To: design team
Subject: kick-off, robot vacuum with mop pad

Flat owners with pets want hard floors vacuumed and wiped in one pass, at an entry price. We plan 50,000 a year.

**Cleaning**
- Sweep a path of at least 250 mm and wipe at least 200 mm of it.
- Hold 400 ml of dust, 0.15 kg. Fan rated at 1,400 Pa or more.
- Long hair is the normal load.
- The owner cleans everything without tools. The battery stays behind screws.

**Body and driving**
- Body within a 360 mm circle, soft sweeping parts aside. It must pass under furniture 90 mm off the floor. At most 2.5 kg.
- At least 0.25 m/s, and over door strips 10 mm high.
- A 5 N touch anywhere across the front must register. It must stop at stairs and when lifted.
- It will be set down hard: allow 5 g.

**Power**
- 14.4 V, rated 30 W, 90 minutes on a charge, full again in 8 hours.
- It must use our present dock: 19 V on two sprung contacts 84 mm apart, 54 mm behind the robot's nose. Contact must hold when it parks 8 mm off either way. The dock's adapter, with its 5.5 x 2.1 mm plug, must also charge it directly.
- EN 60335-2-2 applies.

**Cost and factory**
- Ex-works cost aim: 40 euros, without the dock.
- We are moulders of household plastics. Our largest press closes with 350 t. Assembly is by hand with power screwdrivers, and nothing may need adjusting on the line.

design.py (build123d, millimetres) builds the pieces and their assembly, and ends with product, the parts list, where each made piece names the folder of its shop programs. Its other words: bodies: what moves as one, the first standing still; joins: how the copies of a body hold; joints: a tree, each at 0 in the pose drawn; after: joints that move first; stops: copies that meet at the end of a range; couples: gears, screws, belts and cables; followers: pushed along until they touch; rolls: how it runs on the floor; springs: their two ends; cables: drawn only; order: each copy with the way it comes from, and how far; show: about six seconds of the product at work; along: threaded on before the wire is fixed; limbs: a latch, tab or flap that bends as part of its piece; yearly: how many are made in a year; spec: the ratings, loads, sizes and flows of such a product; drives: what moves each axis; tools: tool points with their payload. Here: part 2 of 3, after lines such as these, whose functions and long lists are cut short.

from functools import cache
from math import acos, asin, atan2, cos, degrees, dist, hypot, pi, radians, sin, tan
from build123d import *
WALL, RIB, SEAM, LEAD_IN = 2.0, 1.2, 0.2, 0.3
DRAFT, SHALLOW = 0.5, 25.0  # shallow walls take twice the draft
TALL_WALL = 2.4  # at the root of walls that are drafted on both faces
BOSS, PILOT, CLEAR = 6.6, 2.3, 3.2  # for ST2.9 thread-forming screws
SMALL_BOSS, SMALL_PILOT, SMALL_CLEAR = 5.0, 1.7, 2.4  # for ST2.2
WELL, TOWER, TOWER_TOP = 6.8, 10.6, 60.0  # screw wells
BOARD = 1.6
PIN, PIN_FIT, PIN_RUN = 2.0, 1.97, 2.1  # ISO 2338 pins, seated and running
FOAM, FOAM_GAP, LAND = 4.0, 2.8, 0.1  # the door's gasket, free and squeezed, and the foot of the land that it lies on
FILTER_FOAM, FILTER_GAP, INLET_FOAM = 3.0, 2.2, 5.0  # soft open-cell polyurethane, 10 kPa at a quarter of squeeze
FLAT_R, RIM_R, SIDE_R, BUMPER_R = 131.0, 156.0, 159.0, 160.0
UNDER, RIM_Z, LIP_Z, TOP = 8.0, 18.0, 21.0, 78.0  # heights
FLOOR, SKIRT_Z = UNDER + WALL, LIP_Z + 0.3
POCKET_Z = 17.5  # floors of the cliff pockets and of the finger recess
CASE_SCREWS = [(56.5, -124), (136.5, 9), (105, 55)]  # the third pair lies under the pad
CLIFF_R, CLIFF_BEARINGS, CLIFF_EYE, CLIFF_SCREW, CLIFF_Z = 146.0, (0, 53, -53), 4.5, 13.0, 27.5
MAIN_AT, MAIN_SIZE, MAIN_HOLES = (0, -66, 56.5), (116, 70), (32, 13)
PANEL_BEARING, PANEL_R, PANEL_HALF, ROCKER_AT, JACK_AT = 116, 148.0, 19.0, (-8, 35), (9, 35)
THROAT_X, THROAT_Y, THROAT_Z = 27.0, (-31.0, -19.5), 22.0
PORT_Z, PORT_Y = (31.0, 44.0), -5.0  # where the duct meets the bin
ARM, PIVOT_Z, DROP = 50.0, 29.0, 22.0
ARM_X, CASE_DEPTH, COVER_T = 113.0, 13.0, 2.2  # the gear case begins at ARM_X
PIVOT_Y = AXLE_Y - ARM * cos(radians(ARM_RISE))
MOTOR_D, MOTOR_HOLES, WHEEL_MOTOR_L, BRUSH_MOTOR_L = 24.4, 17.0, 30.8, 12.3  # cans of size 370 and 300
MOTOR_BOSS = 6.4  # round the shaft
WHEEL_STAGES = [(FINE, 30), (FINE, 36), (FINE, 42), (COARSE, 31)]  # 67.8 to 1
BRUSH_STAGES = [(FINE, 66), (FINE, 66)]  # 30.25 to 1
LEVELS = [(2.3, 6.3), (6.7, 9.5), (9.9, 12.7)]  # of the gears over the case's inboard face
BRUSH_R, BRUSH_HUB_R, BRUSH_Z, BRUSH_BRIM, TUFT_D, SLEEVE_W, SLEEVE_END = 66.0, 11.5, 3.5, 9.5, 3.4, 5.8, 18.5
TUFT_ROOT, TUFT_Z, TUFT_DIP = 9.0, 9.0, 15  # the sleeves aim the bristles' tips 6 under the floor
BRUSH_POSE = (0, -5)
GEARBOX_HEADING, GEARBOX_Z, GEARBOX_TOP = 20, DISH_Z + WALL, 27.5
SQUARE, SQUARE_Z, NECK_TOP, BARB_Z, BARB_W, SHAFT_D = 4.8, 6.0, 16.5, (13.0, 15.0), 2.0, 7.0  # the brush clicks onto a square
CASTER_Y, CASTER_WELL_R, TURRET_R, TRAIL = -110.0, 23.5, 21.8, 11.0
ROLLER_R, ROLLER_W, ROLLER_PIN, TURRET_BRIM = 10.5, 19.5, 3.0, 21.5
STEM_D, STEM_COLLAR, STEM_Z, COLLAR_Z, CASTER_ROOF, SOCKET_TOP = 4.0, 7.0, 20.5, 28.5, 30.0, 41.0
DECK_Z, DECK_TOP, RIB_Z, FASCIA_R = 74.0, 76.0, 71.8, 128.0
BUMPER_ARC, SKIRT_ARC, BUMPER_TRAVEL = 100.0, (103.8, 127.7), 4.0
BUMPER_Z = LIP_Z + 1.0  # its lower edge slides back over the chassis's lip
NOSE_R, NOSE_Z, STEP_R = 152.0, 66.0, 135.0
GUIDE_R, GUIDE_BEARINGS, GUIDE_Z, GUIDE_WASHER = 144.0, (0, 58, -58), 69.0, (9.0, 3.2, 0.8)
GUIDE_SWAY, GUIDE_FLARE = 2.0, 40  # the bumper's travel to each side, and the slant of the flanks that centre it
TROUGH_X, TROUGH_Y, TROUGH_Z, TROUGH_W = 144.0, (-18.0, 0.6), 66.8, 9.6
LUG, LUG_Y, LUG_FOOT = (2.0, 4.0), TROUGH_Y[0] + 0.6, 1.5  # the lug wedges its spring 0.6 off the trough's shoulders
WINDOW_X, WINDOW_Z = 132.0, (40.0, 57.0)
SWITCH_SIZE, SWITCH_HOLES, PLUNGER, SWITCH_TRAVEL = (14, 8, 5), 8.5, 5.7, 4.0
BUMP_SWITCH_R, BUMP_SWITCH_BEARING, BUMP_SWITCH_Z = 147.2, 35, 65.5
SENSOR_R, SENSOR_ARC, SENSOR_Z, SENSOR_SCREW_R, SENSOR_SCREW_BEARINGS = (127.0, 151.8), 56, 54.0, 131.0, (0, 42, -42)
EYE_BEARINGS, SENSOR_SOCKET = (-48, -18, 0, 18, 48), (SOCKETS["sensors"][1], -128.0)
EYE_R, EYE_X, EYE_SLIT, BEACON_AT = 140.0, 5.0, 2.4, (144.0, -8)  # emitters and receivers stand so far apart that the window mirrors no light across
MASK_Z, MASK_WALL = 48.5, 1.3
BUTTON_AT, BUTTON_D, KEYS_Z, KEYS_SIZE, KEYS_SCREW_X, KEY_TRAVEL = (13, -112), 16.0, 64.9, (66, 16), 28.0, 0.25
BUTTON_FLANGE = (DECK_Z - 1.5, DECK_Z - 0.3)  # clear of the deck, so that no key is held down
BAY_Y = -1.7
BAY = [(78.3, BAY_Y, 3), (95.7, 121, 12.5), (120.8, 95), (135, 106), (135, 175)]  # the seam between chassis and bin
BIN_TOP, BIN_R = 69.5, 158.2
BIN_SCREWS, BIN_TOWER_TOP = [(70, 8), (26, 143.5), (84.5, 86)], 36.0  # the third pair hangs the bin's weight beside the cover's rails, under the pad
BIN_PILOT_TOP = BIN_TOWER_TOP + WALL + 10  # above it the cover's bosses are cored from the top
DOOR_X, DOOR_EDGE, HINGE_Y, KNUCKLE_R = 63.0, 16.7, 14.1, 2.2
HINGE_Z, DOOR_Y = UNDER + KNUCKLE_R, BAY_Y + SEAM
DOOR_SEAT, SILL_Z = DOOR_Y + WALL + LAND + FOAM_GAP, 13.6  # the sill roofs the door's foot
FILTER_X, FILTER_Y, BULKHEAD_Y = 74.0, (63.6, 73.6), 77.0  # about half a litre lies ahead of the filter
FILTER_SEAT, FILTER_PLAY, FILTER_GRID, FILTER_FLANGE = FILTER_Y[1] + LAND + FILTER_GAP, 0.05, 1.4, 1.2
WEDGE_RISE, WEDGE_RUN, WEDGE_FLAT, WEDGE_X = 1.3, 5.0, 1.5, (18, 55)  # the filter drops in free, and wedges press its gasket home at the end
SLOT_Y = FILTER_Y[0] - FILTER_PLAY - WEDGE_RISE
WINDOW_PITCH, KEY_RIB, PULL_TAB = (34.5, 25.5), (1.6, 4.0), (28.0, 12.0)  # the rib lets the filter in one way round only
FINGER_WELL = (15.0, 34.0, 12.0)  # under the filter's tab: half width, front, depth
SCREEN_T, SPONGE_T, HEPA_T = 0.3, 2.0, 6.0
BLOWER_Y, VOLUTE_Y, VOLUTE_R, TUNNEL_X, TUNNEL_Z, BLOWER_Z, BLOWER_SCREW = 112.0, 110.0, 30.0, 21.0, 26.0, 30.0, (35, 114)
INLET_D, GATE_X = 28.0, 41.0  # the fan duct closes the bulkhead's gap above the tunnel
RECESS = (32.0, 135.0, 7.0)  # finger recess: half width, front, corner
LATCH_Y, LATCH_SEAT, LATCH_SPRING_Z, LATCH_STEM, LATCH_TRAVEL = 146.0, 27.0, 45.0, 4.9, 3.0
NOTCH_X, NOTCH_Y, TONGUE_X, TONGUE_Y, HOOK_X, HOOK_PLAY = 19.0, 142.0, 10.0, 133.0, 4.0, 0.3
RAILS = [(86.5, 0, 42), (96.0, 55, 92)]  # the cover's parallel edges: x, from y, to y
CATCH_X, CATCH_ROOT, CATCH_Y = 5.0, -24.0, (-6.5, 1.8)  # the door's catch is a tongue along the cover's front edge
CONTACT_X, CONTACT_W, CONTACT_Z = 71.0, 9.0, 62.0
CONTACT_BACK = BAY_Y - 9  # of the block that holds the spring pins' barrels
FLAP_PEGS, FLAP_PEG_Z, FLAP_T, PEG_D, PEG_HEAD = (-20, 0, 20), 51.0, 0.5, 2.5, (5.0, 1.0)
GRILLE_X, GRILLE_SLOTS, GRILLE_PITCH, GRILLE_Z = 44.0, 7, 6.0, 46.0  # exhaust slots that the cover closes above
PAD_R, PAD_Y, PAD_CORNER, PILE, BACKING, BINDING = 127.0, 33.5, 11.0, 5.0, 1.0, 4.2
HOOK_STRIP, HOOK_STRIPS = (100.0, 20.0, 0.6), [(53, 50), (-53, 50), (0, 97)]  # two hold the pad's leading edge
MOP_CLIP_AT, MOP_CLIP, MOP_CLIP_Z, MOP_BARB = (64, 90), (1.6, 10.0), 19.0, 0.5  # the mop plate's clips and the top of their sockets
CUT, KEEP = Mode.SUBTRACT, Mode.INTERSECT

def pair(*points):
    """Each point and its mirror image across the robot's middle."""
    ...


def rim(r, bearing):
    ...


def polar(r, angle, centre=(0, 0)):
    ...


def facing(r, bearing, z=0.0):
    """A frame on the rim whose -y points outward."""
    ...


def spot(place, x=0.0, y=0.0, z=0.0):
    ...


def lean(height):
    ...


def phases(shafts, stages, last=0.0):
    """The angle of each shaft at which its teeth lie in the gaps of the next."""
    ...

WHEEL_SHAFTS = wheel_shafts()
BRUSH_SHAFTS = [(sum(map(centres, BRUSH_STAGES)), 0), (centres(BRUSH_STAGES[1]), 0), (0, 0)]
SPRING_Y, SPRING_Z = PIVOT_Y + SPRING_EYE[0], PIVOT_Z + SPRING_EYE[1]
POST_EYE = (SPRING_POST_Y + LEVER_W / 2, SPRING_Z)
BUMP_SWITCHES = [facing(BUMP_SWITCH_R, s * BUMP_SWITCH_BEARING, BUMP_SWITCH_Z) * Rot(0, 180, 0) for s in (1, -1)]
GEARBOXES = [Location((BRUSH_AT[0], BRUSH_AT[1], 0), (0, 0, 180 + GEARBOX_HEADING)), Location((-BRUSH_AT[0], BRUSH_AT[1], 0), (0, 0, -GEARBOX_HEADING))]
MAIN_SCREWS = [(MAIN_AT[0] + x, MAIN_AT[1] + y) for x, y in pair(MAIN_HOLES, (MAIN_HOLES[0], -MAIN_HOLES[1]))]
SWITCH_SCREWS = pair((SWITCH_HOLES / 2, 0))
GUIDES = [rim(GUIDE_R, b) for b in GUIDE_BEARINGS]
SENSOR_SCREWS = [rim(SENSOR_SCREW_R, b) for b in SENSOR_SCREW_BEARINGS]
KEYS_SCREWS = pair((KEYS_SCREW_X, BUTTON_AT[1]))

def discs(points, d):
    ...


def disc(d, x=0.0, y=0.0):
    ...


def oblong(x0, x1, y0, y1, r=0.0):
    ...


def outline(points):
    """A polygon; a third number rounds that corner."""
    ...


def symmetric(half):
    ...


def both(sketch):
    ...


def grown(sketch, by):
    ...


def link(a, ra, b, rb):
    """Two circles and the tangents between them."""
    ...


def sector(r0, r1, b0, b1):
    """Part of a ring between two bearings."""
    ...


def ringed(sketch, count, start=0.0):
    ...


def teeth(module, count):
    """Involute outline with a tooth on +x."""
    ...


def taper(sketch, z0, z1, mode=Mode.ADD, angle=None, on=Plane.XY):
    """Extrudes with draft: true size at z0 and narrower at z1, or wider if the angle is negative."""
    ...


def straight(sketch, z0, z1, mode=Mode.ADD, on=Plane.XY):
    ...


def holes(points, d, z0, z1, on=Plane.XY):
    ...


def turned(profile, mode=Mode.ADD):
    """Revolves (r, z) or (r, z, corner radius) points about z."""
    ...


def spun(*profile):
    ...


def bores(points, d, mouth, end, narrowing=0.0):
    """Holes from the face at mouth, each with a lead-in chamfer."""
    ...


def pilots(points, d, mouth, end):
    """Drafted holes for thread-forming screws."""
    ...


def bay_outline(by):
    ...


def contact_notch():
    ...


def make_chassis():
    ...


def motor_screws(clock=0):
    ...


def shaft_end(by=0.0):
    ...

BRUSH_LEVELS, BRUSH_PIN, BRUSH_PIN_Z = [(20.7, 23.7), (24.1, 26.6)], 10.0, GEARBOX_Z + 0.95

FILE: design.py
def make_brush_shaft():
    (low, high), half = BRUSH_LEVELS[0], SQUARE / 2
    with BuildPart() as shaft:
        straight(teeth(*BRUSH_STAGES[1]), low, high)
        straight(disc(28) - disc(9), high - 1, high, CUT)
        straight(disc(4), high, GEARBOX_TOP + WALL - 0.2)
        taper(disc(SHAFT_D + 0.05), low, NECK_TOP)
        taper(oblong(-half, half, -half, half, 0.8), NECK_TOP, SQUARE_Z)
        chamfer(shaft.faces().sort_by(Axis.Z)[0].edges(), 0.4)
        barb = outline([(half - 0.1, BARB_Z[0] + 0.1), (half + 0.4, BARB_Z[1] - 0.9), (half + 0.4, BARB_Z[1] - 0.6), (half - 0.1, BARB_Z[1])])
        straight(both(barb), 0.1 - BARB_W / 2, BARB_W / 2 - 0.1, on=Plane.XZ)
        taper(disc(2.3), SQUARE_Z, high - 4, CUT)
    return shaft.part


def make_felt_washer():
    with BuildPart() as washer:
        straight(disc(15) - disc(SHAFT_D - 0.5), 0, 1)
    return washer.part


def tuft_z(r):
    """Height of a sleeve's axis."""
    return TUFT_Z - (r - TUFT_ROOT) * tan(radians(TUFT_DIP))


def tuft_root(end, mode=Mode.ADD):
    """The bristles' ends are fused into a cone, which anchors them in the hub."""
    r, length = TUFT_D / 2, (end - TUFT_ROOT) / cos(radians(TUFT_DIP))
    add(spun((0, 0), (r + 0.4, 0), (r, 2), (r, length), (0, length)).moved(Location((TUFT_ROOT, 0, TUFT_Z), (0, 90 + TUFT_DIP, 0))), mode=mode)


def make_tuft():
    with BuildPart() as tuft:
        tuft_root(SLEEVE_END + 1)
        for y, z, fan, reach in ((-1.1, 0.5, -3.3, 1), (0, 0.9, -0.6, 0), (1.1, 0.5, 3.2, 0.5), (-0.9, -0.6, -1.9, 0), (0.9, -0.6, 1.9, 1.5), (0, -0.1, 0.6, 0.5)):
            stations = [(SLEEVE_END, y, tuft_z(SLEEVE_END) + z), (27, y + 0.2 * (fan - y), tuft_z(26) + 0.9 * z), (42, y + 0.55 * (fan - y), 1.1 + 0.7 * z), (BRUSH_R - reach, fan, 0.35)]
            loft([Plane.YZ.offset(x) * oblong(v - 0.4, v + 0.4, w - 0.35, w + 0.35) for x, v, w in stations], ruled=True)
    return tuft.part


def make_brush_hub():
    half, side, heel = SQUARE / 2 + 0.05, SLEEVE_W / 2, TUFT_ROOT - 1.5
    with BuildPart() as sleeve:
        loft([Plane.YZ.offset(x) * oblong(-side, side, tuft_z(x) - side, tuft_z(x) + side, 1.2) for x in (heel, SLEEVE_END)], ruled=True)
        straight(oblong(heel, TUFT_ROOT, -side, side), SQUARE_Z - 1, TUFT_Z)
    with BuildPart() as hub:
        turned([(0, BRUSH_Z + 0.4), (3, BRUSH_Z + 0.4), (3.3, BRUSH_Z), (BRUSH_HUB_R - 2.6, BRUSH_Z, 3), (BRUSH_HUB_R, BRUSH_BRIM - 1.5), (BRUSH_HUB_R, BRUSH_BRIM), (0, BRUSH_BRIM)])
        turned([(0, SQUARE_Z - 0.2), (BRUSH_HUB_R - 3.6, SQUARE_Z - 0.2), (BRUSH_HUB_R - 1.8, BRUSH_BRIM - 1), (BRUSH_HUB_R - 1.8, BRUSH_BRIM), (0, BRUSH_BRIM)], CUT)
        with PolarLocations(0, 3):
            add(sleeve.part)
            tuft_root(SLEEVE_END + 1, CUT)
        taper(oblong(-3.9, 3.9, -3.9, 3.9, 1.2), SQUARE_Z - 0.5, NECK_TOP)
        taper(oblong(-half, half, -half, half, 0.5), NECK_TOP, SQUARE_Z - 0.2, CUT)
        taper(ringed(oblong(half - 0.35, 5, half - 0.35, 5), 4), NECK_TOP, BRUSH_BRIM, CUT, DRAFT)  # frees four tongues
        for across in (Plane.YZ, Plane.XZ):  # a window in each, so that the brush clicks on in every position
            straight(oblong(-BARB_W / 2, BARB_W / 2, *BARB_Z), -5, 5, CUT, across)
    return hub.part


# ================================================================ caster: the swivel on z
def make_caster_turret():
    half, bowl_z, brim = ROLLER_W / 2 + 0.4, 9.0, TURRET_BRIM
    arch = lambda r: disc(2 * r, TRAIL, ROLLER_R) + outline([(TRAIL - r, ROLLER_R), (TRAIL - r - 0.2, 0), (TRAIL + r + 0.2, 0), (TRAIL + r, ROLLER_R)])
    with BuildPart() as bowl:
        turned([(0, bowl_z), (TURRET_R - 9, bowl_z + 0.5, 18), (TURRET_R, brim - 2.5), (TURRET_R, brim), (TURRET_R - 0.1, COLLAR_Z), (0, COLLAR_Z)])
    with BuildPart() as wheel_house:
        straight(arch(ROLLER_R + 2.6), -20, 20, on=Plane.YZ)
        taper(oblong(-half - 2, half + 2, -10, 30), 0, TOP, KEEP)
        add(bowl.part, mode=KEEP)
    with BuildPart() as skids:
        taper(both(oblong(4.8, 8.6, -18.5, 3, 1.8)), brim - 2, 0)
        straight(outline([(-19, 17), (-9, 6, 12), (3, 4), (3, bowl_z + 1.5), (-8, bowl_z + 2), (-19, 19)]), -10, 10, KEEP, Plane.YZ)
    with BuildPart() as ears:  # for the roller's pin
        taper(both(oblong(half - 1, 15.8, TRAIL - 4, TRAIL + 3.6, 3.2)), brim - 2, ROLLER_R - 2.6)
        turned([(0, bowl_z + 4.5), (TURRET_R - 5.2, bowl_z + 5.2), (TURRET_R - 0.8, brim - 2), (0, brim - 2)], CUT)
    with BuildPart() as turret:
        add(bowl.part)
        turned([(0, bowl_z + 1.8), (TURRET_R - 9.8, bowl_z + 2.3, 16), (TURRET_R - 1.8, brim - 1.7), (TURRET_R - 1.8, brim), (TURRET_R + 1, brim), (TURRET_R + 1, TOP), (0, TOP)], CUT)
        for feature in (ears, wheel_house, skids):
            add(feature.part)
        taper(disc(2 * STEM_D), bowl_z + 1, COLLAR_Z)
        with BuildPart(mode=CUT):
            straight(arch(ROLLER_R + 0.8), -20, 20, on=Plane.YZ)
            taper(oblong(-half, half, -10, 30), ROLLER_R - 8, TOP, KEEP)
        holes([(TRAIL, ROLLER_R)], ROLLER_PIN - 0.05, -20, 20, Plane.YZ)
        straight(oblong(-14.5, 14.5, TRAIL - 1, TRAIL + 1), 0, ROLLER_R, CUT)
        bores([(0, 0)], STEM_D - 0.05, COLLAR_Z, STEM_Z)
    return turret.part


def make_caster_roller():
    half, bore = ROLLER_W / 2, ROLLER_PIN / 2 + 0.06
    with BuildPart() as roller:
        with BuildSketch(Plane.XZ):
            with BuildLine():
                ThreePointArc((ROLLER_R - 1.8, -half), (ROLLER_R, 0), (ROLLER_R - 1.8, half))
                Polyline((ROLLER_R - 1.8, half), (bore + 0.12, half), (bore, 1.4), (bore, -1.4), (bore + 0.12, -half), (ROLLER_R - 1.8, -half))
            make_face()
        revolve(axis=Axis.Z)
        for s in (1, -1):
            taper(disc(2 * ROLLER_R - 6.2) - disc(ROLLER_PIN + 3.6), s * half, s, CUT)
    return roller.part


STEM_END, CLIP_Z, CLIP_GROOVE, CLIP_T = SOCKET_TOP + 2.8, SOCKET_TOP + 0.1, 3.2, 0.6  # DIN 6799


def make_caster_stem():
    r = STEM_D / 2
    with BuildPart() as stem:
        turned([(0, STEM_Z), (r, STEM_Z, 0.3), (r, COLLAR_Z), (STEM_COLLAR / 2, COLLAR_Z, 0.3), (STEM_COLLAR / 2, CASTER_ROOF, 0.3), (r, CASTER_ROOF), (r, STEM_END, 0.3), (0, STEM_END)])
        straight(disc(STEM_D + 1) - disc(CLIP_GROOVE), CLIP_Z, CLIP_Z + CLIP_T + 0.05, CUT)
    return stem.part


# ================================================================ top shell and bumper
def crown(by):
    """Profile of the top shell's outside, or of the room under it."""
    r = SIDE_R - by
    return [(0, SKIRT_Z - by), (r, SKIRT_Z - by), (r - lean(TOP - SKIRT_Z), TOP - by, 3 - by), (0, TOP - by)]


def top_form(by):
    nose, step = (sector(r, 180, -SKIRT_ARC[0], SKIRT_ARC[0]) for r in (NOSE_R, STEP_R))
    with BuildPart() as form:
        turned(crown(by))
        taper(grown(nose, by or 0.001), SKIRT_Z - 3, TOP + 1, CUT, -DRAFT)
        straight(grown(step, by + 0.5), DECK_TOP - by, TOP + 1, CUT)
        straight(disc(2 * (FASCIA_R + SEAM + by)), DECK_TOP - by, TOP + 1, CUT)
        taper(oblong(-NOTCH_X - by, NOTCH_X + by, NOTCH_Y - by, 180, 3 + by), RIB_Z - 1, TOP + 1, CUT, -DRAFT)
    return form.part


def guide_slots(by=0.0):
    """Diamonds: a knock from the side moves the bumper inward and back along their flanks, and the springs centre it again."""
    front, back = 0.15, BUMPER_TRAVEL - 0.15
    waist = front + GUIDE_SWAY * tan(radians(GUIDE_FLARE))
    with BuildSketch() as slots:
        with Locations(*GUIDES):
            add(outline([(0, front), (GUIDE_SWAY, waist), (0, back), (-GUIDE_SWAY, waist)]))
        offset(amount=SMALL_BOSS / 2 + 0.15 + by)
    return slots.sketch


def open_front():
    """Where the top shell has no wall behind the bumper; a piece of it stays behind each end."""
    return disc(2 * NOSE_R + 3) - both(sector(NOSE_R - 4, 170, BUMPER_ARC - 7, SKIRT_ARC[0] + 2))


def trough(by=0.0):
    return both(oblong(TROUGH_X - TROUGH_W / 2 - by, TROUGH_X + TROUGH_W / 2 + by, TROUGH_Y[0] - by, TROUGH_Y[1] + by))


def lug_room(by=0.0):
    """It is narrower than the spring, whose end waits on the shoulders beside it until the bumper comes."""
    half = LUG[0] / 2 + GUIDE_SWAY + 0.3 + by
    return both(oblong(TROUGH_X - half, TROUGH_X + half, LUG_Y - LUG[1] - 0.4 - by, LUG_Y + BUMPER_TRAVEL + 0.4 + by))


def make_top_shell():
    switch_screws = [spot(s, *p)[:2] for s in BUMP_SWITCHES for p in SWITCH_SCREWS]
    with BuildSketch() as grid:
        with GridLocations(28, 0, 8, 1):
            Rectangle(RIB, 2 * FASCIA_R)
        with GridLocations(0, 28, 1, 8):
            Rectangle(2 * FASCIA_R, RIB)
        with Locations((0, BUTTON_AT[1])):
            Rectangle(KEYS_SIZE[0], 26, mode=CUT)
        Circle(FASCIA_R + 1, mode=KEEP)
    with BuildPart() as shell:
        add(top_form(0))
        add(top_form(WALL), mode=CUT)
        taper(open_front(), 0, NOSE_Z, CUT)
        taper(sector(100, 180, SKIRT_ARC[1], 360 - SKIRT_ARC[1]), SKIRT_Z - 1, RIB_Z, CUT)
        with Locations(facing(PANEL_R, PANEL_BEARING)):
            taper(oblong(-PANEL_HALF, PANEL_HALF, -20, 0), SKIRT_Z - 1, ROCKER_AT[1] + 14, CUT)
        straight(grid.sketch, RIB_Z, DECK_Z + 0.5)
        straight(oblong(CONTACT_X - 8, CONTACT_X + 8, BAY_Y - 2.2, BAY_Y - 1), RIB_Z, DECK_Z + 0.5)  # with the next rib, keeps the contacts in their notch
        taper(oblong(CONTACT_X - 6, CONTACT_X + 6, CONTACT_BACK - 1.7, CONTACT_BACK - 0.05), DECK_Z + 0.5, CONTACT_Z + 5)
        for x, y0, y1 in RAILS:
            taper(both(oblong(x + 0.25, x + 1.85, y0, y1)), DECK_TOP, BIN_TOP)
        taper(discs(pair(*CASE_SCREWS), BOSS + 0.4), DECK_TOP, TOWER_TOP + WALL)
        taper(discs(SENSOR_SCREWS, BOSS + 0.2), DECK_TOP, SENSOR_Z + BOARD)
        taper(discs(switch_screws, SMALL_BOSS), DECK_Z + 0.5, BUMP_SWITCH_Z)
        for s in (1, -1):  # webs tie the switches' bosses to the nose
            web = oblong(SWITCH_HOLES / 2 - 2.2, SWITCH_HOLES / 2 + 2.2, BUMP_SWITCH_R - NOSE_R + 1.2, 0)
            taper(both(web), DECK_Z + 0.5, NOSE_Z + 0.5, on=facing(BUMP_SWITCH_R, s * BUMP_SWITCH_BEARING))
        taper(discs(KEYS_SCREWS, SMALL_BOSS), DECK_Z + 0.5, KEYS_Z + BOARD)
        taper(guide_slots(1.6), DECK_Z + 0.5, GUIDE_Z)
        taper(guide_slots(), GUIDE_Z, TOP, CUT, -DRAFT)
        for room, floor in ((trough, TROUGH_Z), (lug_room, TROUGH_Z - LUG_FOOT)):
            taper(room(1.8) & disc(2 * NOSE_R - 2.4), DECK_Z + 0.5, floor - 1.8)
        for room, floor in ((trough, TROUGH_Z), (lug_room, TROUGH_Z - LUG_FOOT)):
            taper(room(), floor, TOP, CUT, -DRAFT)
        pilots(pair(*CASE_SCREWS), PILOT, TOWER_TOP + WALL, DECK_Z)
        pilots(SENSOR_SCREWS, PILOT, SENSOR_Z + BOARD, DECK_Z)
        pilots(switch_screws, SMALL_PILOT, BUMP_SWITCH_Z, DECK_Z)
        pilots(KEYS_SCREWS, SMALL_PILOT, KEYS_Z + BOARD, DECK_Z)
        holes(pair(BUTTON_AT), BUTTON_D + 0.4, 0, TOP)
    return shell.part


def make_fascia():
    with BuildPart() as fascia:
        straight(disc(2 * FASCIA_R) - discs(pair(BUTTON_AT), BUTTON_D + 0.6), DECK_TOP, TOP)
    return fascia.part


KEY_TOP = KEYS_Z + BOARD + 5  # tactile switch 6 x 6 x 5


def make_button():  # sunk under the fascia's face, so that a passing hand doesn't press it
    r, (low, high) = BUTTON_D / 2, BUTTON_FLANGE
    with BuildPart() as button:
        turned([(0, KEY_TOP), (1.4, KEY_TOP), (1.5, TOP - 1.9), (r - 1.6, TOP - 1.9), (r - 1.5, low), (r + 1.5, low), (r + 1.5, high), (r, high), (r - 0.1, TOP - 0.3, 0.8), (0, TOP - 0.3)])
    return button.part


def bumper_wall(out, inside, z0, z1):
    """Profile of a layer that follows the bumper's drafted face, between two depths under it."""
    r = lambda z: BUMPER_R - lean(z - SKIRT_Z)
    return [(r(z0) - inside, z0), (r(z0) - out, z0), (r(z1) - out, z1), (r(z1) - inside, z1)]


def window_opening(by=0.0):
    return oblong(-WINDOW_X - by, WINDOW_X + by, WINDOW_Z[0] - by, WINDOW_Z[1] + by, 3 + by)


def make_bumper():
    r, under, inner, foot = BUMPER_R - lean(TOP - SKIRT_Z), DECK_TOP + 0.1, STEP_R + BUMPER_TRAVEL, TROUGH_Z - LUG_FOOT + 0.3
    with BuildPart() as bumper:
        turned([(BUMPER_R - WALL, BUMPER_Z), (BUMPER_R - 0.6, BUMPER_Z), (BUMPER_R, BUMPER_Z + 0.6), (r, TOP, 3), (inner, TOP), (inner, under), (r - WALL, under, 1)])
        taper(sector(100, 170, -BUMPER_ARC, BUMPER_ARC), BUMPER_Z, TOP + 1, KEEP)
        straight(window_opening(), 0, 170, CUT, Plane.XZ)  # infrared window
        taper(discs(GUIDES, SMALL_BOSS), GUIDE_Z - 0.2, under, angle=-DRAFT)
        pilots(GUIDES, SMALL_PILOT, GUIDE_Z - 0.2, under)
        with BuildPart():  # the springs' lugs, each with a wedge at its foot
            taper(both(oblong(TROUGH_X - LUG[0] / 2, TROUGH_X + LUG[0] / 2, LUG_Y - LUG[1], LUG_Y - 0.1)), foot, under, angle=-DRAFT)
            straight(outline([(LUG_Y - 1.3, foot - 0.1), (LUG_Y + 1, foot - 0.1), (LUG_Y + 1, TROUGH_Z + 1.4)]), -150, 150, CUT, Plane.YZ)
    return bumper.part


def make_window():
    with BuildPart() as flange:
        turned(bumper_wall(WALL + 0.02, WALL + 1.3, SKIRT_Z, TOP))
        straight(window_opening(2), 0, 170, KEEP, Plane.XZ)
    with BuildPart() as window:
        foot, low, high, head = bumper_wall(0.2, WALL + 0.5, WINDOW_Z[0] + SEAM, WINDOW_Z[1] - SEAM)
        turned([foot, (low[0], low[1] + 0.15), (high[0], high[1] - 0.15), head])
        taper(oblong(-WINDOW_X + SEAM, WINDOW_X - SEAM, WINDOW_Z[0] - 1.5, WINDOW_Z[1] + 1.5, 8), 84, 170, KEEP, 1, Plane.XZ)
        add(flange.part)
    return window.part


def eye_cells(by=0.0):
    """A cell round each emitter and each receiver, with a slit toward the window."""
    cell = oblong(-2.5 - by, 2.5 + by, -7.2 - by, 1.5 + by) + oblong(-EYE_SLIT / 2 - by, EYE_SLIT / 2 + by, EYE_R - SENSOR_R[1] - 1, 0)
    with BuildSketch() as cells:
        with Locations(*[facing(EYE_R, b) * Pos(s * EYE_X, 0) for b in EYE_BEARINGS for s in (1, -1)]):
            add(cell)
    return cells.sketch


def make_eye_mask():
    """Black: it hangs under the sensor board, which roofs its cells."""
    front, arc, floor, beacon = SENSOR_R[1], max(EYE_BEARINGS) + 4, MASK_Z + MASK_WALL, BEACON_AT[1]
    with BuildPart() as mask:
        straight(sector(front - 4, front + 1, -arc, arc) + [link(p, 3.2, rim(front - 3.4, b), 3.2) for p, b in zip(SENSOR_SCREWS, SENSOR_SCREW_BEARINGS)], MASK_Z, floor)
        taper(sector(front - MASK_WALL, front + 1, -arc, arc) - sector(100, 170, beacon - 4, beacon + 4), MASK_Z, SENSOR_Z)  # open before the dock receiver
        taper(eye_cells(MASK_WALL), MASK_Z, SENSOR_Z)
        taper(discs(SENSOR_SCREWS, 6.4), MASK_Z, SENSOR_Z)
        taper(disc(2 * front), MASK_Z, SENSOR_Z, KEEP)
        taper(eye_cells(), floor, SENSOR_Z, CUT, -2 * DRAFT)
        taper(discs(SENSOR_SCREWS, CLEAR), MASK_Z, SENSOR_Z, CUT, -2 * DRAFT)
    return mask.part


# ================================================================ bin
def bin_sides(by):
    """The flared outline of the bin's walls, without the wings of its floor."""
    (x0, y0, r), (x1, y1, _) = BAY[:2]
    return grown(symmetric([(x0, y0, r), (2 * x1 - x0, 2 * y1 - y0)]), by)


def bin_form(lift, top):
    """Profile of the bin's underside and rear wall."""
    return [(0, UNDER + lift), (FLAT_R, UNDER + lift), (RIM_R - lift / 2, RIM_Z + 0.8 * lift), (BIN_R - lift, SKIRT_Z + lift / 3), (BIN_R - lift + lean(top - SKIRT_Z), top), (0, top)]


def dust_room(by=0.0):
    return grown(symmetric([(DOOR_X, -10), (DOOR_X, DOOR_EDGE + 1), (FILTER_X + SEAM, FILTER_Y[0] - 20), (FILTER_X + SEAM, BULKHEAD_Y)]), by or 0.001)


def tunnel(by=0.0):
    """It narrows at 30 deg a side from the filter to the blower's inlet."""
    r, front = TUNNEL_X + by, BULKHEAD_Y + 1
    half = (BLOWER_Y + 2 * r - front) * tan(radians(30))
    return outline([(-half, front), (half, front), (0, BLOWER_Y + 2 * r, r)])


def gate(by=0.0, mode=CUT):
    """The bulkhead's gap, which widens upward."""
    taper(oblong(-GATE_X - by, GATE_X + by, BULKHEAD_Y - 2, BULKHEAD_Y + 5), UNDER - 1, TOP, mode, -DRAFT)


def under_sill(mode=CUT):
    taper(oblong(-DOOR_X - 0.1, DOOR_X + 0.1, -10, DOOR_EDGE + 0.1), SILL_Z, UNDER - 1, mode, -DRAFT)


def grille():
    return both(Sketch() + [oblong(x - 1.2, x + 1.2, 125, 165) for x in (GRILLE_X + k * GRILLE_PITCH for k in range(GRILLE_SLOTS))])


def clip_sockets(by=0.0):
    (x, y), (thick, wide) = MOP_CLIP_AT, MOP_CLIP
    return both(oblong(x - thick - MOP_BARB - 0.4 - by, x + by, y - wide / 2 - 0.2 - by, y + wide / 2 + 0.2 + by))


def make_bin_tray():
    towers, (half, front, corner) = pair(*BIN_SCREWS), RECESS
    recess, ((tower_x, tower_y), _, (side_x, side_y)) = oblong(-half, half, front, 175, corner), BIN_SCREWS
    with BuildPart() as pan:
        turned(bin_form(0, BIN_TOP))
        turned(bin_form(WALL, BIN_TOP + 1), CUT)
    with BuildPart() as inside:
        taper(dust_room(TALL_WALL), UNDER, BIN_TOP)
        taper(dust_room(), UNDER - 1, TOP, CUT, -DRAFT)
        for y in (SLOT_Y - TALL_WALL, FILTER_SEAT):  # the filter's grooves
            taper(both(oblong(FILTER_X - 4, FILTER_X + 2.2, y, y + (TALL_WALL if y < FILTER_Y[0] else 3))), UNDER, BIN_TOP)
        with BuildPart():  # wedges for the filter's foot
            face, top = SLOT_Y + WEDGE_RISE, FLOOR + WEDGE_FLAT + WEDGE_RUN
            taper(both(Sketch() + [oblong(x - 0.8, x + 0.8, SLOT_Y - 6, face) for x in WEDGE_X]), FLOOR - 1, top)
            straight(outline([(SLOT_Y - 5, FLOOR - 1), (face + 1, FLOOR - 1), (face, FLOOR + WEDGE_FLAT), (SLOT_Y, top), (SLOT_Y - 1.5, top)]), -FILTER_X, FILTER_X, KEEP, Plane.YZ)
        taper(clip_sockets(1.6), UNDER, MOP_CLIP_Z)
        taper(tunnel(WALL), UNDER, TUNNEL_Z)
        taper(tunnel() & oblong(-60, 60, BULKHEAD_Y + TALL_WALL + 0.2, 150), UNDER - 1, TUNNEL_Z + 1, CUT, -DRAFT)
        gate()
        taper(oblong(3 - FILTER_X, FILTER_X - 3, FILTER_SEAT, BULKHEAD_Y + 0.5), UNDER, SILL_Z, angle=DRAFT)  # the foot of the filter's seat
        taper(discs(towers, TOWER - 0.8) + both(oblong(DOOR_X + 1, tower_x, tower_y - 4.9, tower_y + 4.9) + oblong(side_x, side_x + 8, side_y - 4.9, side_y + 4.9)), UNDER, BIN_TOWER_TOP + WALL)
        taper(discs(pair(BLOWER_SCREW), BOSS), UNDER, TUNNEL_Z)
        taper(grown(recess, WALL), UNDER, POCKET_Z + WALL)
        taper(disc(13, 0, LATCH_Y), UNDER, LATCH_SEAT + WALL)
        taper(both(oblong(DOOR_X + 1, 81, HINGE_Y - 2.2, HINGE_Y + 2.2)), UNDER, HINGE_Z + 2.6)
        taper(bin_sides(-1), UNDER, TOP, KEEP)
    with BuildPart() as tray:
        taper(bin_sides(-SEAM), UNDER, BIN_TOP)
        taper(bin_sides(-SEAM - TALL_WALL), UNDER, TOP, CUT, -DRAFT)
        add(inside.part)
        turned(bin_form(WALL / 2, TOP), KEEP)
        with BuildPart():
            add(pan.part)
            taper(bay_outline(-SEAM), UNDER, TOP, KEEP)
        taper(oblong(-DOOR_X, DOOR_X, -10, DOOR_EDGE), UNDER - 1, TOP, CUT, -DRAFT)
        taper(oblong(-DOOR_X - 1, DOOR_X + 1, DOOR_SEAT, DOOR_EDGE + WALL), UNDER, SILL_Z + WALL, angle=DRAFT)  # sill and jambs seat the door's gasket
        taper(both(oblong(DOOR_X - 4.5, DOOR_X + 1.5, DOOR_SEAT, DOOR_SEAT + TALL_WALL)), UNDER, BIN_TOP)
        under_sill()
        taper(contact_notch(), CONTACT_Z, TOP, CUT, -DRAFT)
        taper(recess, POCKET_Z, UNDER - 1, CUT, -8)
        taper(discs(towers, WELL), UNDER - 1, BIN_TOWER_TOP, CUT)
        holes(towers, CLEAR, BIN_TOWER_TOP - 1, TOP)
        taper(disc(9, 0, LATCH_Y), POCKET_Z - 1, LATCH_SEAT, CUT)
        holes([(0, LATCH_Y)], LATCH_STEM - 0.2, UNDER, TOP)
        pilots(pair(BLOWER_SCREW), PILOT, TUNNEL_Z, FLOOR)
        taper(clip_sockets(), MOP_CLIP_Z, UNDER, CUT, -2 * DRAFT)
        holes([(HINGE_Y, HINGE_Z)], PIN_FIT, -90, 90, Plane.YZ)
        taper(grille(), GRILLE_Z, BIN_TOP + 1, CUT, -2 * DRAFT)
    return tray.part


def finger_well(by=0.0):
    half, front, _ = FINGER_WELL
    return oblong(-half - by, half + by, front - by, SLOT_Y - WALL + by, 2 + by)


def make_bin_cover():  # suction draws it onto the tray's walls
    top, slant, (x0, _, y0), (x1, y1, y2) = BIN_TOP + WALL, lean(BIN_TOP - UNDER), *RAILS
    edge = symmetric([(x0, DOOR_Y - 0.5, 3), (x0, y0 + 2), (x1, y1 - 3), (x1, y2 + 5), (123, y2 + 5), (135, 106.4), (135, 175)]) & disc(2 * (BIN_R + 0.4))
    with BuildPart() as cover:
        straight(edge, BIN_TOP, top)
        straight(sector(BIN_R - 3.2, BIN_R - 1.8, 145, 215), BIN_TOP - 2, BIN_TOP)  # pilot
        straight(both(oblong(4 - CATCH_ROOT, DOOR_X - 1, DOOR_Y + WALL + 0.3, DOOR_Y + WALL + 0.3 + RIB)), BIN_TOP - 1.5, BIN_TOP)  # stops the door 0.3 past its catch
        taper(oblong(4.2 - DOOR_X, DOOR_X - 4.2, DOOR_SEAT + slant, DOOR_SEAT + slant + 1.6), BIN_TOP, BIN_TOP - 6, angle=DRAFT)  # the heads of the two gaskets' seats
        straight(oblong(3.7 - FILTER_X, FILTER_X - 3.7, FILTER_SEAT + slant, BULKHEAD_Y + 0.45), BIN_TOP - 2, BIN_TOP)
        taper(discs(pair(*BIN_SCREWS), BOSS), BIN_TOP, BIN_TOWER_TOP + WALL)
        taper(discs(pair(*BIN_SCREWS), PILOT + 1.3), top, BIN_PILOT_TOP, CUT, DRAFT)
        pilots(pair(*BIN_SCREWS), PILOT, BIN_TOWER_TOP + WALL, BIN_PILOT_TOP)
        straight(oblong(CONTACT_X - 4, CONTACT_X + 2, BAY_Y + 3.9, BAY_Y + 5.1), BIN_TOP - 3, BIN_TOP)  # backs the contact pads
        lap = TALL_WALL - slant + 0.15  # a tongue laps the dust room's walls and the bulkhead, and closes the joint
        straight((dust_room(lap + RIB) - dust_room(lap)) & oblong(-100, 100, DOOR_SEAT + 2, 100), BIN_TOP - 3, BIN_TOP)
        taper(finger_well(WALL - 0.1), BIN_TOP, top - FINGER_WELL[2] - WALL)
        taper(finger_well(), top, top - FINGER_WELL[2], CUT)
        straight(oblong(-FILTER_X - 0.3, FILTER_X + 0.3, SLOT_Y, FILTER_SEAT + slant), BIN_TOP, top, CUT)
        straight(outline([(SLOT_Y - 0.5, top), (SLOT_Y, top - 0.8), (SLOT_Y, top)]), -FILTER_X - 0.3, FILTER_X + 0.3, CUT, Plane.YZ)  # lead-in
        straight(oblong(-PULL_TAB[0] / 2 - 0.3, PULL_TAB[0] / 2 + 0.3, SLOT_Y - 5, SLOT_Y + 1), BIN_TOP, top, CUT)
        straight(oblong(WINDOW_PITCH[0] - KEY_RIB[0] / 2 - 0.3, WINDOW_PITCH[0] + KEY_RIB[0] / 2 + 0.3, SLOT_Y - KEY_RIB[1] - 0.1, SLOT_Y + 1), BIN_TOP, top, CUT)
        straight(oblong(-TONGUE_X - 0.15, TONGUE_X + 0.15, TONGUE_Y - 0.25, LATCH_Y + 4.15), BIN_TOP, top, CUT)
        straight(oblong(CATCH_ROOT - 10, CATCH_X, *CATCH_Y), BIN_TOP, top)
        straight(oblong(CATCH_ROOT, CATCH_X + 1, CATCH_Y[1], CATCH_Y[1] + 1.1) + oblong(CATCH_X, CATCH_X + 1, *CATCH_Y), BIN_TOP, top, CUT)
        straight(outline([(DOOR_Y, BIN_TOP), (DOOR_Y - 0.03, BIN_TOP - 1.5), (DOOR_Y - 0.8, BIN_TOP - 1.5), (DOOR_Y - 3.4, BIN_TOP)]), -CATCH_X, CATCH_X, on=Plane.YZ)
    return cover.part


def port(by=0.0):
    return oblong(-THROAT_X - by, THROAT_X + by, PORT_Z[0] - by, PORT_Z[1] + by, 1.5 + max(by, 0))


def gasket_frame(x, z0, z1, wide):
    return oblong(-x, x, z0, z1, 1) - oblong(wide - x, x - wide, z0 + wide, z1 - wide, 1)


DOOR_GASKET, FILTER_GASKET = (DOOR_X - 0.4, SILL_Z - 1, BIN_TOP - 2, FOAM), (FILTER_X, FLOOR, BIN_TOP + WALL, FILTER_FOAM)


def land(shape, y):
    """A gasket's land on an upright face; it leans as the drafted seat does, so that the squeeze is even."""
    with BuildPart() as wedge:
        straight(shape, -y, -y - 1, on=Plane.XZ)
        taper(oblong(-100, 100, y - 5, y + LAND), UNDER, TOP, KEEP, -DRAFT)
    return wedge.part

def make_bin_door(staked=True):
    """Three studs are moulded straight and heat-staked over the flap."""
    half, back, pegs = DOOR_X - 0.25, DOOR_Y + WALL, [(x, FLAP_PEG_Z) for x in FLAP_PEGS]
    head_d, head_h = PEG_HEAD if staked else (PEG_D, PEG_HEAD[1] * (PEG_HEAD[0] / PEG_D) ** 2)
    with BuildPart() as foot:
        straight(outline([(back, UNDER), (HINGE_Y, UNDER + 0.15), (HINGE_Y, HINGE_Z + KNUCKLE_R - 0.15), (back, HINGE_Z + KNUCKLE_R)]) + disc(2 * KNUCKLE_R - 0.3, HINGE_Y, HINGE_Z), -half, half, on=Plane.YZ)
        taper(oblong(-half + 8, half - 8, FLOOR + 0.1, TOP), -back, -DOOR_EDGE, CUT, -DRAFT, Plane.XZ)
        taper(oblong(-half, half, 0, TOP), -back, -DOOR_EDGE - 5, KEEP, on=Plane.XZ)
    with BuildPart() as door:
        straight(oblong(-half, half, UNDER, BIN_TOP - 0.3) - port(), -DOOR_Y, -back, on=Plane.XZ)
        add(foot.part)
        add(land(gasket_frame(*DOOR_GASKET), back))
        straight(discs(pegs, PEG_D), -back, -back - FLAP_T, on=Plane.XZ)
        taper(discs(pegs, head_d), -back - FLAP_T, -back - FLAP_T - head_h, on=Plane.XZ)
        for s in (1, -1):
            holes([(HINGE_Y, HINGE_Z)], PIN_RUN, s * (half - 6.8), s * DOOR_X, Plane.YZ)
    return door.part


def make_flap():  # keeps the dust in while the blower rests
    with BuildPart() as flap:
        straight(oblong(-THROAT_X - 3, THROAT_X + 3, PORT_Z[0] - 3, FLAP_PEG_Z + 5, 2) - discs([(x, FLAP_PEG_Z) for x in FLAP_PEGS], PEG_D + 0.1), 0, FLAP_T)
    return flap.part


def foam_gasket(shape, thickness):
    with BuildPart() as gasket:
        straight(shape, 0, thickness)
    return gasket.part


def make_door_gasket():
    return foam_gasket(gasket_frame(*DOOR_GASKET), FOAM)


def make_filter_gasket():
    return foam_gasket(gasket_frame(*FILTER_GASKET), FILTER_FOAM)


def make_inlet_gasket():
    return foam_gasket(port(4.5) - port(-0.5), INLET_FOAM)


def filter_pocket(by=0.0):
    return oblong(-FILTER_X + WALL - by, FILTER_X - WALL + by, FLOOR + WALL - by, BIN_TOP + by, 1)


SCREEN_BACK = FILTER_Y[0] + FILTER_GRID + SCREEN_T
SPONGE_BACK, HEPA_WALL = SCREEN_BACK + SPONGE_T, 1.6


def make_filter_frame():
    """The washable basket with the screen; the sponge lies loose in it, and the HEPA frame plugs into its back."""
    front, back, top, middle = FILTER_Y[0], FILTER_Y[1] - FILTER_FLANGE, BIN_TOP + WALL, (FLOOR + BIN_TOP + WALL) / 2
    brow = outline([(front + 0.5, top - 0.1), (front - WEDGE_RISE, top - 0.1), (front - WEDGE_RISE, top - WEDGE_FLAT), (front, top - WEDGE_FLAT - WEDGE_RUN), (front + 0.5, top - WEDGE_FLAT - WEDGE_RUN)])
    with BuildSketch() as windows:
        with Locations((0, middle)):
            with GridLocations(*WINDOW_PITCH, 4, 2):
                RectangleRounded(WINDOW_PITCH[0] - 2.5, WINDOW_PITCH[1] - 2.7, 2)
    with BuildPart() as frame:
        taper(filter_pocket(WALL), -back, -front, Mode.ADD, DRAFT, Plane.XZ)
        straight(brow, 1.2 - FILTER_X, FILTER_X - 1.2, on=Plane.YZ)  # wedges against the cover's slot
        taper(oblong(-PULL_TAB[0] / 2, PULL_TAB[0] / 2, BIN_TOP + 0.05, top - 0.1, 0.5), -front, PULL_TAB[1] - front, Mode.ADD, DRAFT, Plane.XZ)
        taper(oblong(WINDOW_PITCH[0] - KEY_RIB[0] / 2, WINDOW_PITCH[0] + KEY_RIB[0] / 2, FLOOR + 0.2, top - 0.2), -front, KEY_RIB[1] - front, on=Plane.XZ)
        taper(filter_pocket(), -back, -front - FILTER_GRID, CUT, DRAFT, Plane.XZ)
        straight(windows.sketch, -front, -back, CUT, Plane.XZ)
        straight(both(oblong(FILTER_X - 4, FILTER_X + 1, middle - 9, middle + 9)), -back, 2.5 - back, CUT, Plane.XZ)  # nail notches under the HEPA frame's flange
    return frame.part


def make_hepa_frame():
    flange, back = FILTER_Y[1] - FILTER_FLANGE, FILTER_Y[1]
    with BuildPart() as frame:
        straight(filter_pocket(WALL), -back, -flange, on=Plane.XZ)
        taper(filter_pocket(-0.25), -flange, -SPONGE_BACK, Mode.ADD, DRAFT, Plane.XZ)
        taper(filter_pocket(-HEPA_WALL), -back, -SPONGE_BACK, CUT, DRAFT, Plane.XZ)
        add(land(gasket_frame(*FILTER_GASKET), back))
    return frame.part


def filter_layer(thickness, inset=0.1):
    with BuildPart() as layer:
        straight(filter_pocket(-inset), 0, thickness)
    return layer.part


def make_screen():
    return filter_layer(SCREEN_T)


def make_sponge():
    return filter_layer(SPONGE_T)


def make_hepa_pack():
    with BuildSketch() as pleats:
        with Locations((0, HEPA_T)):
            with GridLocations(4, 0, 34, 1):
                Polygon((-1.7, 0.1), (0, -4.8), (1.7, 0.1), align=None)
    with BuildPart() as pack:
        add(filter_layer(HEPA_T, HEPA_WALL + 0.1))
        straight(pleats.sketch, -FLOOR - 2.5 * WALL, -BIN_TOP + 1.5 * WALL, CUT, Plane.XZ)
    return pack.part


def make_fan_duct():  # roofs the tunnel from the filter to the blower's inlet
    deck = TUNNEL_Z + WALL
    with BuildPart() as wedge:  # fills the bulkhead's gap above the tunnel
        taper(oblong(-50, 50, BULKHEAD_Y + 0.1, BULKHEAD_Y + 2.3), TUNNEL_Z, BIN_TOP)
        gate(-0.1, KEEP)
    with BuildPart() as duct:
        straight((tunnel(WALL) & oblong(-60, 60, BULKHEAD_Y + TALL_WALL, 150)) + link(*[v for p in pair(BLOWER_SCREW) for v in (p, 4.5)]), TUNNEL_Z, deck)
        straight(discs(pair(BLOWER_SCREW), 7), deck, BLOWER_Z)
        straight(oblong(-GATE_X, GATE_X, BULKHEAD_Y + 1, BULKHEAD_Y + 4), TUNNEL_Z, deck)
        add(wedge.part)
        straight(sector(TUNNEL_X - 1.4, TUNNEL_X - 0.1, 95, 265).moved(Pos(0, BLOWER_Y)), TUNNEL_Z - 2, TUNNEL_Z)  # pilot
        holes([(0, BLOWER_Y)], INLET_D, 0, TOP)
        holes(pair(BLOWER_SCREW), CLEAR, 0, TOP)
    return duct.part


def make_blower_gasket():
    with BuildPart() as gasket:
        straight(disc(INLET_D + 14) - disc(INLET_D + 1), 0, 3)
    return gasket.part


def make_latch():
    under, tongue = BIN_TOP + WALL + LATCH_TRAVEL, BIN_TOP - 1
    with BuildPart() as latch:
        straight(oblong(-NOTCH_X + 0.6, NOTCH_X - 0.6, NOTCH_Y + 0.6, 170, 2.5) & disc(2 * BIN_R), under, TOP - 0.5)
        taper(oblong(-TONGUE_X, TONGUE_X, NOTCH_Y + 0.6, NOTCH_Y + 2.8), under, tongue)
        straight(oblong(-TONGUE_X, TONGUE_X, TONGUE_Y, NOTCH_Y + 1), tongue, tongue + WALL)
        face = NOTCH_Y - WALL - HOOK_PLAY  # the hook is narrow, so that it clicks even if the latch sits askew
        straight(outline([(TONGUE_Y, tongue + WALL), (face, tongue + WALL), (face - 0.05, DECK_Z - 0.3), (face - 1, DECK_Z - 0.3)]), -HOOK_X, HOOK_X, on=Plane.YZ)
        taper(oblong(-4.2, 4.2, LATCH_Y - 0.9, LATCH_Y + 0.9) + oblong(-0.9, 0.9, LATCH_Y - 2, LATCH_Y + 4.05), under, LATCH_SPRING_Z)
        taper(disc(LATCH_STEM + 0.6, 0, LATCH_Y), under, LATCH_SPRING_Z)
        taper(disc(LATCH_STEM, 0, LATCH_Y), LATCH_SPRING_Z, LATCH_SEAT, angle=0.8)
        pilots([(0, LATCH_Y)], SMALL_PILOT, LATCH_SEAT, LATCH_SEAT + 12)
    return latch.part


# ================================================================ mop pad
def pad_outline(by=0.0):
    with BuildSketch() as s:
        add(disc(2 * (PAD_R + by)) & oblong(-150, 150, PAD_Y - by, 150))
        fillet(s.vertices().group_by(Axis.Y)[0], PAD_CORNER + by)
    return s.sketch


def make_pad():
    with BuildPart() as pad:
        straight(pad_outline(-3), 0, PILE)
    return pad.part


def make_pad_backing():  # loop cloth
    with BuildPart() as backing:
        straight(pad_outline(-1.2), 0, BACKING)
    return backing.part


def make_binding():
    """Tape folded round the pad's edge and sewn through."""
    height = PILE + BACKING + 0.2
    with BuildPart() as binding:
        straight(pad_outline() - pad_outline(-BINDING), 0, height)
        fillet(binding.faces().filter_by(Axis.Z).edges(), 1.6)
        straight(pad_outline(-1.2), PILE - 0.5, PILE + BACKING / 2, CUT)
        straight(pad_outline(-3), 1.2, height, CUT)
    return binding.part


def hook_outline(by=0.0):
    x, y = (size / 2 + by for size in HOOK_STRIP[:2])
    return oblong(-x, x, -y, y, 2)


def make_hook_strip():  # its hooks are sunk in the pad's loop cloth
    with BuildPart() as strip:
        straight(hook_outline(), 0, HOOK_STRIP[2])
    return strip.part


def clip_windows():
    """Under the barbs of the mop plate's clips."""
    (x, y), wide = MOP_CLIP_AT, MOP_CLIP[1] - 2
    return both(oblong(x - 0.3, x + MOP_BARB + 1.5, y - wide / 2, y + wide / 2))


def make_mop_plate():
    """It backs the whole pad and clips under the bin; its wings slide under the chassis. The barbs have a ramp each way, and let go at 16 N each."""
    (x, y), (thick, wide), under = MOP_CLIP_AT, MOP_CLIP, PILE + BACKING
    barb = outline([(x - 0.6, MOP_CLIP_Z - 0.5), (x + MOP_BARB, MOP_CLIP_Z + 0.6), (x + MOP_BARB, MOP_CLIP_Z + 0.9), (x - 0.6, MOP_CLIP_Z + 3.5)])
    with BuildPart() as plate:
        straight(pad_outline(-3.2), under, UNDER)
        straight(both(oblong(BAY[0][0], PAD_R, 0, PAD_R)), UNDER - SEAM, UNDER, CUT)
        with Locations(*HOOK_STRIPS):
            straight(hook_outline(0.3), under, under + HOOK_STRIP[2], CUT)
        taper(both(oblong(x - thick, x, y - wide / 2, y + wide / 2)), UNDER, MOP_CLIP_Z + 3.5, angle=DRAFT)
        straight(clip_windows() & both(oblong(x, PAD_R, 0, PAD_R)), under, UNDER, CUT)
        straight(both(barb), 1 - y - wide / 2, wide / 2 - y - 1, on=Plane.XZ)
    return plate.part


# ================================================================ circuit boards
def bare_board(shape):
    with BuildPart() as board:
        straight(shape, 0, BOARD)
    return board.part


def make_main_board():
    x, y = (v / 2 for v in MAIN_SIZE)
    return bare_board(oblong(-x, x, -y, y, 3) - discs([(u - MAIN_AT[0], v - MAIN_AT[1]) for u, v in MAIN_SCREWS], SMALL_CLEAR))


def make_sensor_board():
    return bare_board(sector(*SENSOR_R, -SENSOR_ARC, SENSOR_ARC) - discs(pair(CASE_SCREWS[0]), TOWER + 0.4) - discs(SENSOR_SCREWS, CLEAR))


def make_button_board():
    x, y = (v / 2 for v in KEYS_SIZE)
    return bare_board(oblong(-x, x, -y, y, 2) - discs(pair((KEYS_SCREW_X, 0)), SMALL_CLEAR))


def make_cliff_board():
    return bare_board(oblong(-15, CLIFF_SCREW + 3.5, -5, 5, 1.5) - disc(SMALL_CLEAR, CLIFF_SCREW, 0))


# ================================================================ bought parts
def screw(d, length, head, height, point):
    """Pan head with a cross recess."""
    with BuildPart() as part:
        turned([(0, -length), (d / 2 - point[0], -length), (d / 2, point[1] - length), (d / 2, 0), (head / 2, 0), (head / 2, height, height / 2), (0, height)])
        straight(ringed(oblong(-head / 4, head / 4, -d / 9, d / 9), 2, 0) + oblong(-d / 9, d / 9, -head / 4, head / 4), height * 0.45, height, CUT)
    return part.part


def tapping_screw(d, length):
    return screw(d, length, 1.9 * d, 0.83 * d, (0.4 * d, 0.8 * d))


def ring(outer, bore, length):
    with BuildPart() as part:
        straight(disc(outer) - disc(bore), 0, length)
    return part.part


def dowel(d, length):
    with BuildPart() as pin:
        straight(disc(d), 0, length)
        chamfer(pin.edges().filter_by(GeomType.CIRCLE), d / 10)
    return pin.part


def knurled_pin(d, length, knurl, over):
    r, start = d / 2, length - knurl
    with BuildPart() as pin:
        turned([(0, 0), (r - 0.2, 0), (r, 0.2), (r, start), (over / 2, start + 0.3), (over / 2, length - 0.2), (r - 0.2, length), (0, length)])
    return pin.part


def make_clip():
    with BuildPart() as clip:
        straight(disc(7) - disc(CLIP_GROOVE) - outline([(0, -1.3), (4, -1.6), (4, 1.6), (0, 1.3)]), 0, CLIP_T)
    return clip.part


def motor_can(length, thread):
    """Its face at z = 0, the can below."""
    with BuildPart() as can:
        turned([(0, -length), (MOTOR_D / 2, -length, 0.8), (MOTOR_D / 2, 0, 0.8), (MOTOR_BOSS / 2, 0), (MOTOR_BOSS / 2, 1.5), (0, 1.5)])
        holes([(0, 0)], PIN + 0.06, -length, 2)
        holes(motor_screws(), thread, -3, 0)
    return can.part


def make_wheel_motor():
    with BuildPart() as motor:
        add(motor_can(WHEEL_MOTOR_L, 3))
        straight(disc(23) - disc(5), -WHEEL_MOTOR_L - 1.6, -WHEEL_MOTOR_L)  # encoder board
        straight(oblong(-5, 5, 7, 10.3), -WHEEL_MOTOR_L - 6, -WHEEL_MOTOR_L - 1.6)  # its socket
    return motor.part


def make_wheel_rotor():
    with BuildPart() as rotor:
        straight(disc(PIN), -WHEEL_MOTOR_L - 5.5, LEVELS[1][0] - 0.2)
        straight(shaft_end(), LEVELS[1][0] - 0.2, LEVELS[1][1] + 0.7)
        straight(disc(12), -WHEEL_MOTOR_L - 5.5, -WHEEL_MOTOR_L - 2.5)  # encoder magnet
    return rotor.part


BRUSH_SHOULDER = 2.3


def make_brush_rotor():
    with BuildPart() as rotor:
        straight(disc(PIN), 1 - BRUSH_MOTOR_L, BRUSH_SHOULDER)
        straight(shaft_end(), BRUSH_SHOULDER, 6)
    return rotor.part


def make_blower():
    """Volute with its inlet below, its outlet toward +x and its motor on top."""
    casing = lambda by: disc(2 * (VOLUTE_R - by), 0, VOLUTE_Y - BLOWER_Y) + oblong(0, 42 + by, VOLUTE_Y - BLOWER_Y - VOLUTE_R + by, -16 - by)
    ears = [(x, y - BLOWER_Y) for x, y in pair(BLOWER_SCREW)]
    with BuildPart() as blower:
        straight(casing(0), 0, 16)
        straight(link(ears[0], 4, ears[1], 4), 0, WALL)
        turned([(0, 16), (16, 16), (16, 28, 2), (0, 28)])
        straight(casing(1.5), 1.5, 14.5, CUT)
        holes([(0, 0)], INLET_D, 0, 2)
        holes([(0, 0)], 3.06, 14, 26)
        holes(ears, CLEAR, 0, WALL)
    return blower.part


def make_impeller():
    with BuildPart() as impeller:
        straight(disc(50) - disc(INLET_D - 2), 2.3, 3.3)
        straight(ringed(link(polar(14, 0), 0.5, polar(24.3, 35), 0.5), 9), 3.3, 12.5)
        straight(disc(50), 12.5, 13.7)
        straight(disc(3), 13.7, 25.9)
    return impeller.part


def make_switch():
    """Push switch that lies on z = 0, its plunger toward -y."""
    x, y, z = SWITCH_SIZE
    with BuildPart() as switch:
        straight(oblong(-x / 2, x / 2, -y / 2, y / 2, 0.5) - discs(SWITCH_SCREWS, SMALL_CLEAR), 0, z)
        holes([(0, z / 2)], 2.56, y / 2 - 2.5 - SWITCH_TRAVEL, y / 2, Plane.XZ)
    return switch.part


def make_plunger():
    with BuildPart() as plunger:
        straight(disc(2.5, 0, SWITCH_SIZE[2] / 2), SWITCH_SIZE[1] / 2 - 2.5, SWITCH_SIZE[1] / 2 + PLUNGER, on=Plane.XZ)
        fillet(plunger.edges().sort_by(Axis.Y)[0], 1)
    return plunger.part


def make_key():
    with BuildPart() as key:
        straight(oblong(-3, 3, -3, 3, 0.3), 0, 3.5)
        holes([(0, 0)], 3.56, 2 - KEY_TRAVEL, 3.5)
    return key.part


def make_rocker():
    with BuildPart() as rocker:
        straight(oblong(-9.5, 9.5, -6.35, 6.35), -11, 0)
        straight(oblong(-10.5, 10.5, -7.5, 7.5, 1), 0, 2)
        straight(outline([(-8.3, 2), (8.3, 2), (8.3, 5.1), (0, 3.1), (-8.3, 3.1)]), -5, 5, on=Plane.XZ)
        straight(both(outline([(9.4, -2.1), (10, -2.1), (9.4, -8)])), -2, 2, on=Plane.XZ)
        straight(both(oblong(3.1, 3.9, -2.4, 2.4)), -17.1, -11)
    return rocker.part


def make_jack():
    with BuildPart() as jack:
        turned([(0, -13), (3.25, -13), (3.25, -8), (4, -8), (4, 0), (5, 0), (5, 2), (2.85, 2), (2.85, -7), (1.05, -7), (1.05, 0.5), (0, 0.5)])
    return jack.part


def make_jack_nut():
    with BuildPart() as nut:
        with BuildSketch():
            RegularPolygon(6.5, 6, major_radius=False)
            Circle(4, mode=CUT)
        extrude(amount=4)
    return nut.part


def contact_block(y0, y1, top, flange):
    """An insulator that slides down into a notch of the wall between y0 and y1, with flanges behind it."""
    half = CONTACT_W / 2
    with BuildPart() as block:
        straight(oblong(-half + 0.02, half - 0.02, y0, y1), CONTACT_Z, top)
        straight(oblong(-half - 0.8, half + 0.8, *flange), CONTACT_Z, top)
    return block.part


def make_contact_pins():
    """The pins stand as the bin presses them in, 2.5 of their 3 of stroke, so that they follow it through its play."""
    with BuildPart() as pins:
        add(contact_block(BAY_Y - 2.4, BAY_Y - 0.75, RIB_Z, (CONTACT_BACK, BAY_Y - 2.2)))
        straight(discs([(x, CONTACT_Z + 4) for x in (-3, -1, 1, 3)], 1), -BAY_Y + 0.75, -BAY_Y + 0.25, on=Plane.XZ)
    return pins.part


def make_contact_pads():
    return contact_block(BAY_Y - 0.25, BAY_Y + 2.3, BIN_TOP, (BAY_Y + 2.2, BAY_Y + 3.8))


# ================================================================ assembly
SIDES = {"left": 1, "right": -1}
FLIP = Rot(180, 0, 0)
WHEEL_PHASES, BRUSH_PHASES = phases(WHEEL_SHAFTS, WHEEL_STAGES), [phases(BRUSH_SHAFTS, BRUSH_STAGES, pose - 90 - box.orientation.Z) for pose, box in zip(BRUSH_POSE, GEARBOXES)]
BRUSHES = [box * Rot(0, 0, angles[2]) for box, angles in zip(GEARBOXES, BRUSH_PHASES)]
BRUSH_MOTORS = [box * Pos(*BRUSH_SHAFTS[0], GEARBOX_TOP + WALL) * Rot(0, 0, 90) * FLIP for box in GEARBOXES]
BRUSH_ROTORS = [box * Pos(*BRUSH_SHAFTS[0], GEARBOX_TOP + WALL) * Rot(0, 0, angles[0]) * FLIP for box, angles in zip(GEARBOXES, BRUSH_PHASES)]
CASTER = Pos(0, CASTER_Y)
HINGE_PIN = 24.0
# Hooked from eye to eye it pulls 4.6 N and 1.3 of initial tension: 3.9 N at the tyre. With the arm's own 0.6 and 2.7 from the rated thrust that is 7.2 against
# 8.8 N of weight, so the arms stay on their stops while the wheels pull and the pad presses with up to 1.8 N
SUSPENSION_SPRING = dict(wire=0.7, outer=7.0, active_coils=54, free_length=51.0, fitted_length=round(POST_EYE[0] - SPRING_Y, 1), ends="hooks")
BUMPER_SPRING = dict(wire=0.6, outer=9.0, active_coils=11, free_length=24.0, fitted_length=round(TROUGH_Y[1] - LUG_Y, 1), ends="closed")
LATCH_SPRING = dict(wire=0.6, outer=7.0, active_coils=7, free_length=20.0, fitted_length=LATCH_SPRING_Z - LATCH_SEAT - WALL, ends="closed")


def coil(spring):
    return ring(spring["outer"], spring["outer"] - 2 * spring["wire"], spring["fitted_length"])


def make_suspension_spring():
    return coil(SUSPENSION_SPRING)


def make_bumper_spring():
    return coil(BUMPER_SPRING)


def make_latch_spring():
    return coil(LATCH_SPRING)


def on_arm(side, at=(0, 0), z=0.0, angle=0.0):
    """A place on a wheel arm; the right arm is the left one's mirror image."""
    frame = Plane((side * ARM_X, PIVOT_Y, PIVOT_Z), x_dir=(0, 1, 0), z_dir=(side, 0, 0)).location
    return frame * Location((at[0], side * at[1], z), (0, 0, side * angle))


def on_shaft(k, z=0.0):
    """Shaft k of both wheel gears, from the motor to the axle."""
    return [on_arm(s, WHEEL_SHAFTS[k], z, WHEEL_PHASES[k]) for s in SIDES.values()]


def on_arms(points, z):
    return [on_arm(s, p, z) for s in SIDES.values() for p in points]


def from_above(points, z):
    return [Pos(*p, z) for p in points]


def from_below(points, z):
    return [Pos(*p, z) * FLIP for p in points]


def rearward(x, y, z):
    """Lays a piece's z along +y."""
    return Location((x, y, z), (-90, 0, 0))


def upright(y):
    """Stands a flat piece up with its back at y."""
    return Plane.XZ.offset(-y).location


def on_land(y, thickness):
    """Stands a gasket on the leaning land of the face at y."""
    return Location((0, y + LAND, UNDER), (-DRAFT, 0, 0)) * Pos(0, 0, -UNDER) * upright(thickness)


def placed(part, places):
    return [place * part for place in places]


if __name__ == "__main__":
    long_screw, small_screw, tiny_screw = tapping_screw(2.9, 9.5), tapping_screw(2.2, 9.5), tapping_screw(2.2, 6.5)
    assembly = Compound(children=[
        Location() * make_chassis(),  # Chassis-1
        Location() * make_top_shell(),  # Top shell-1
        Location() * make_fascia(),  # Fascia-1
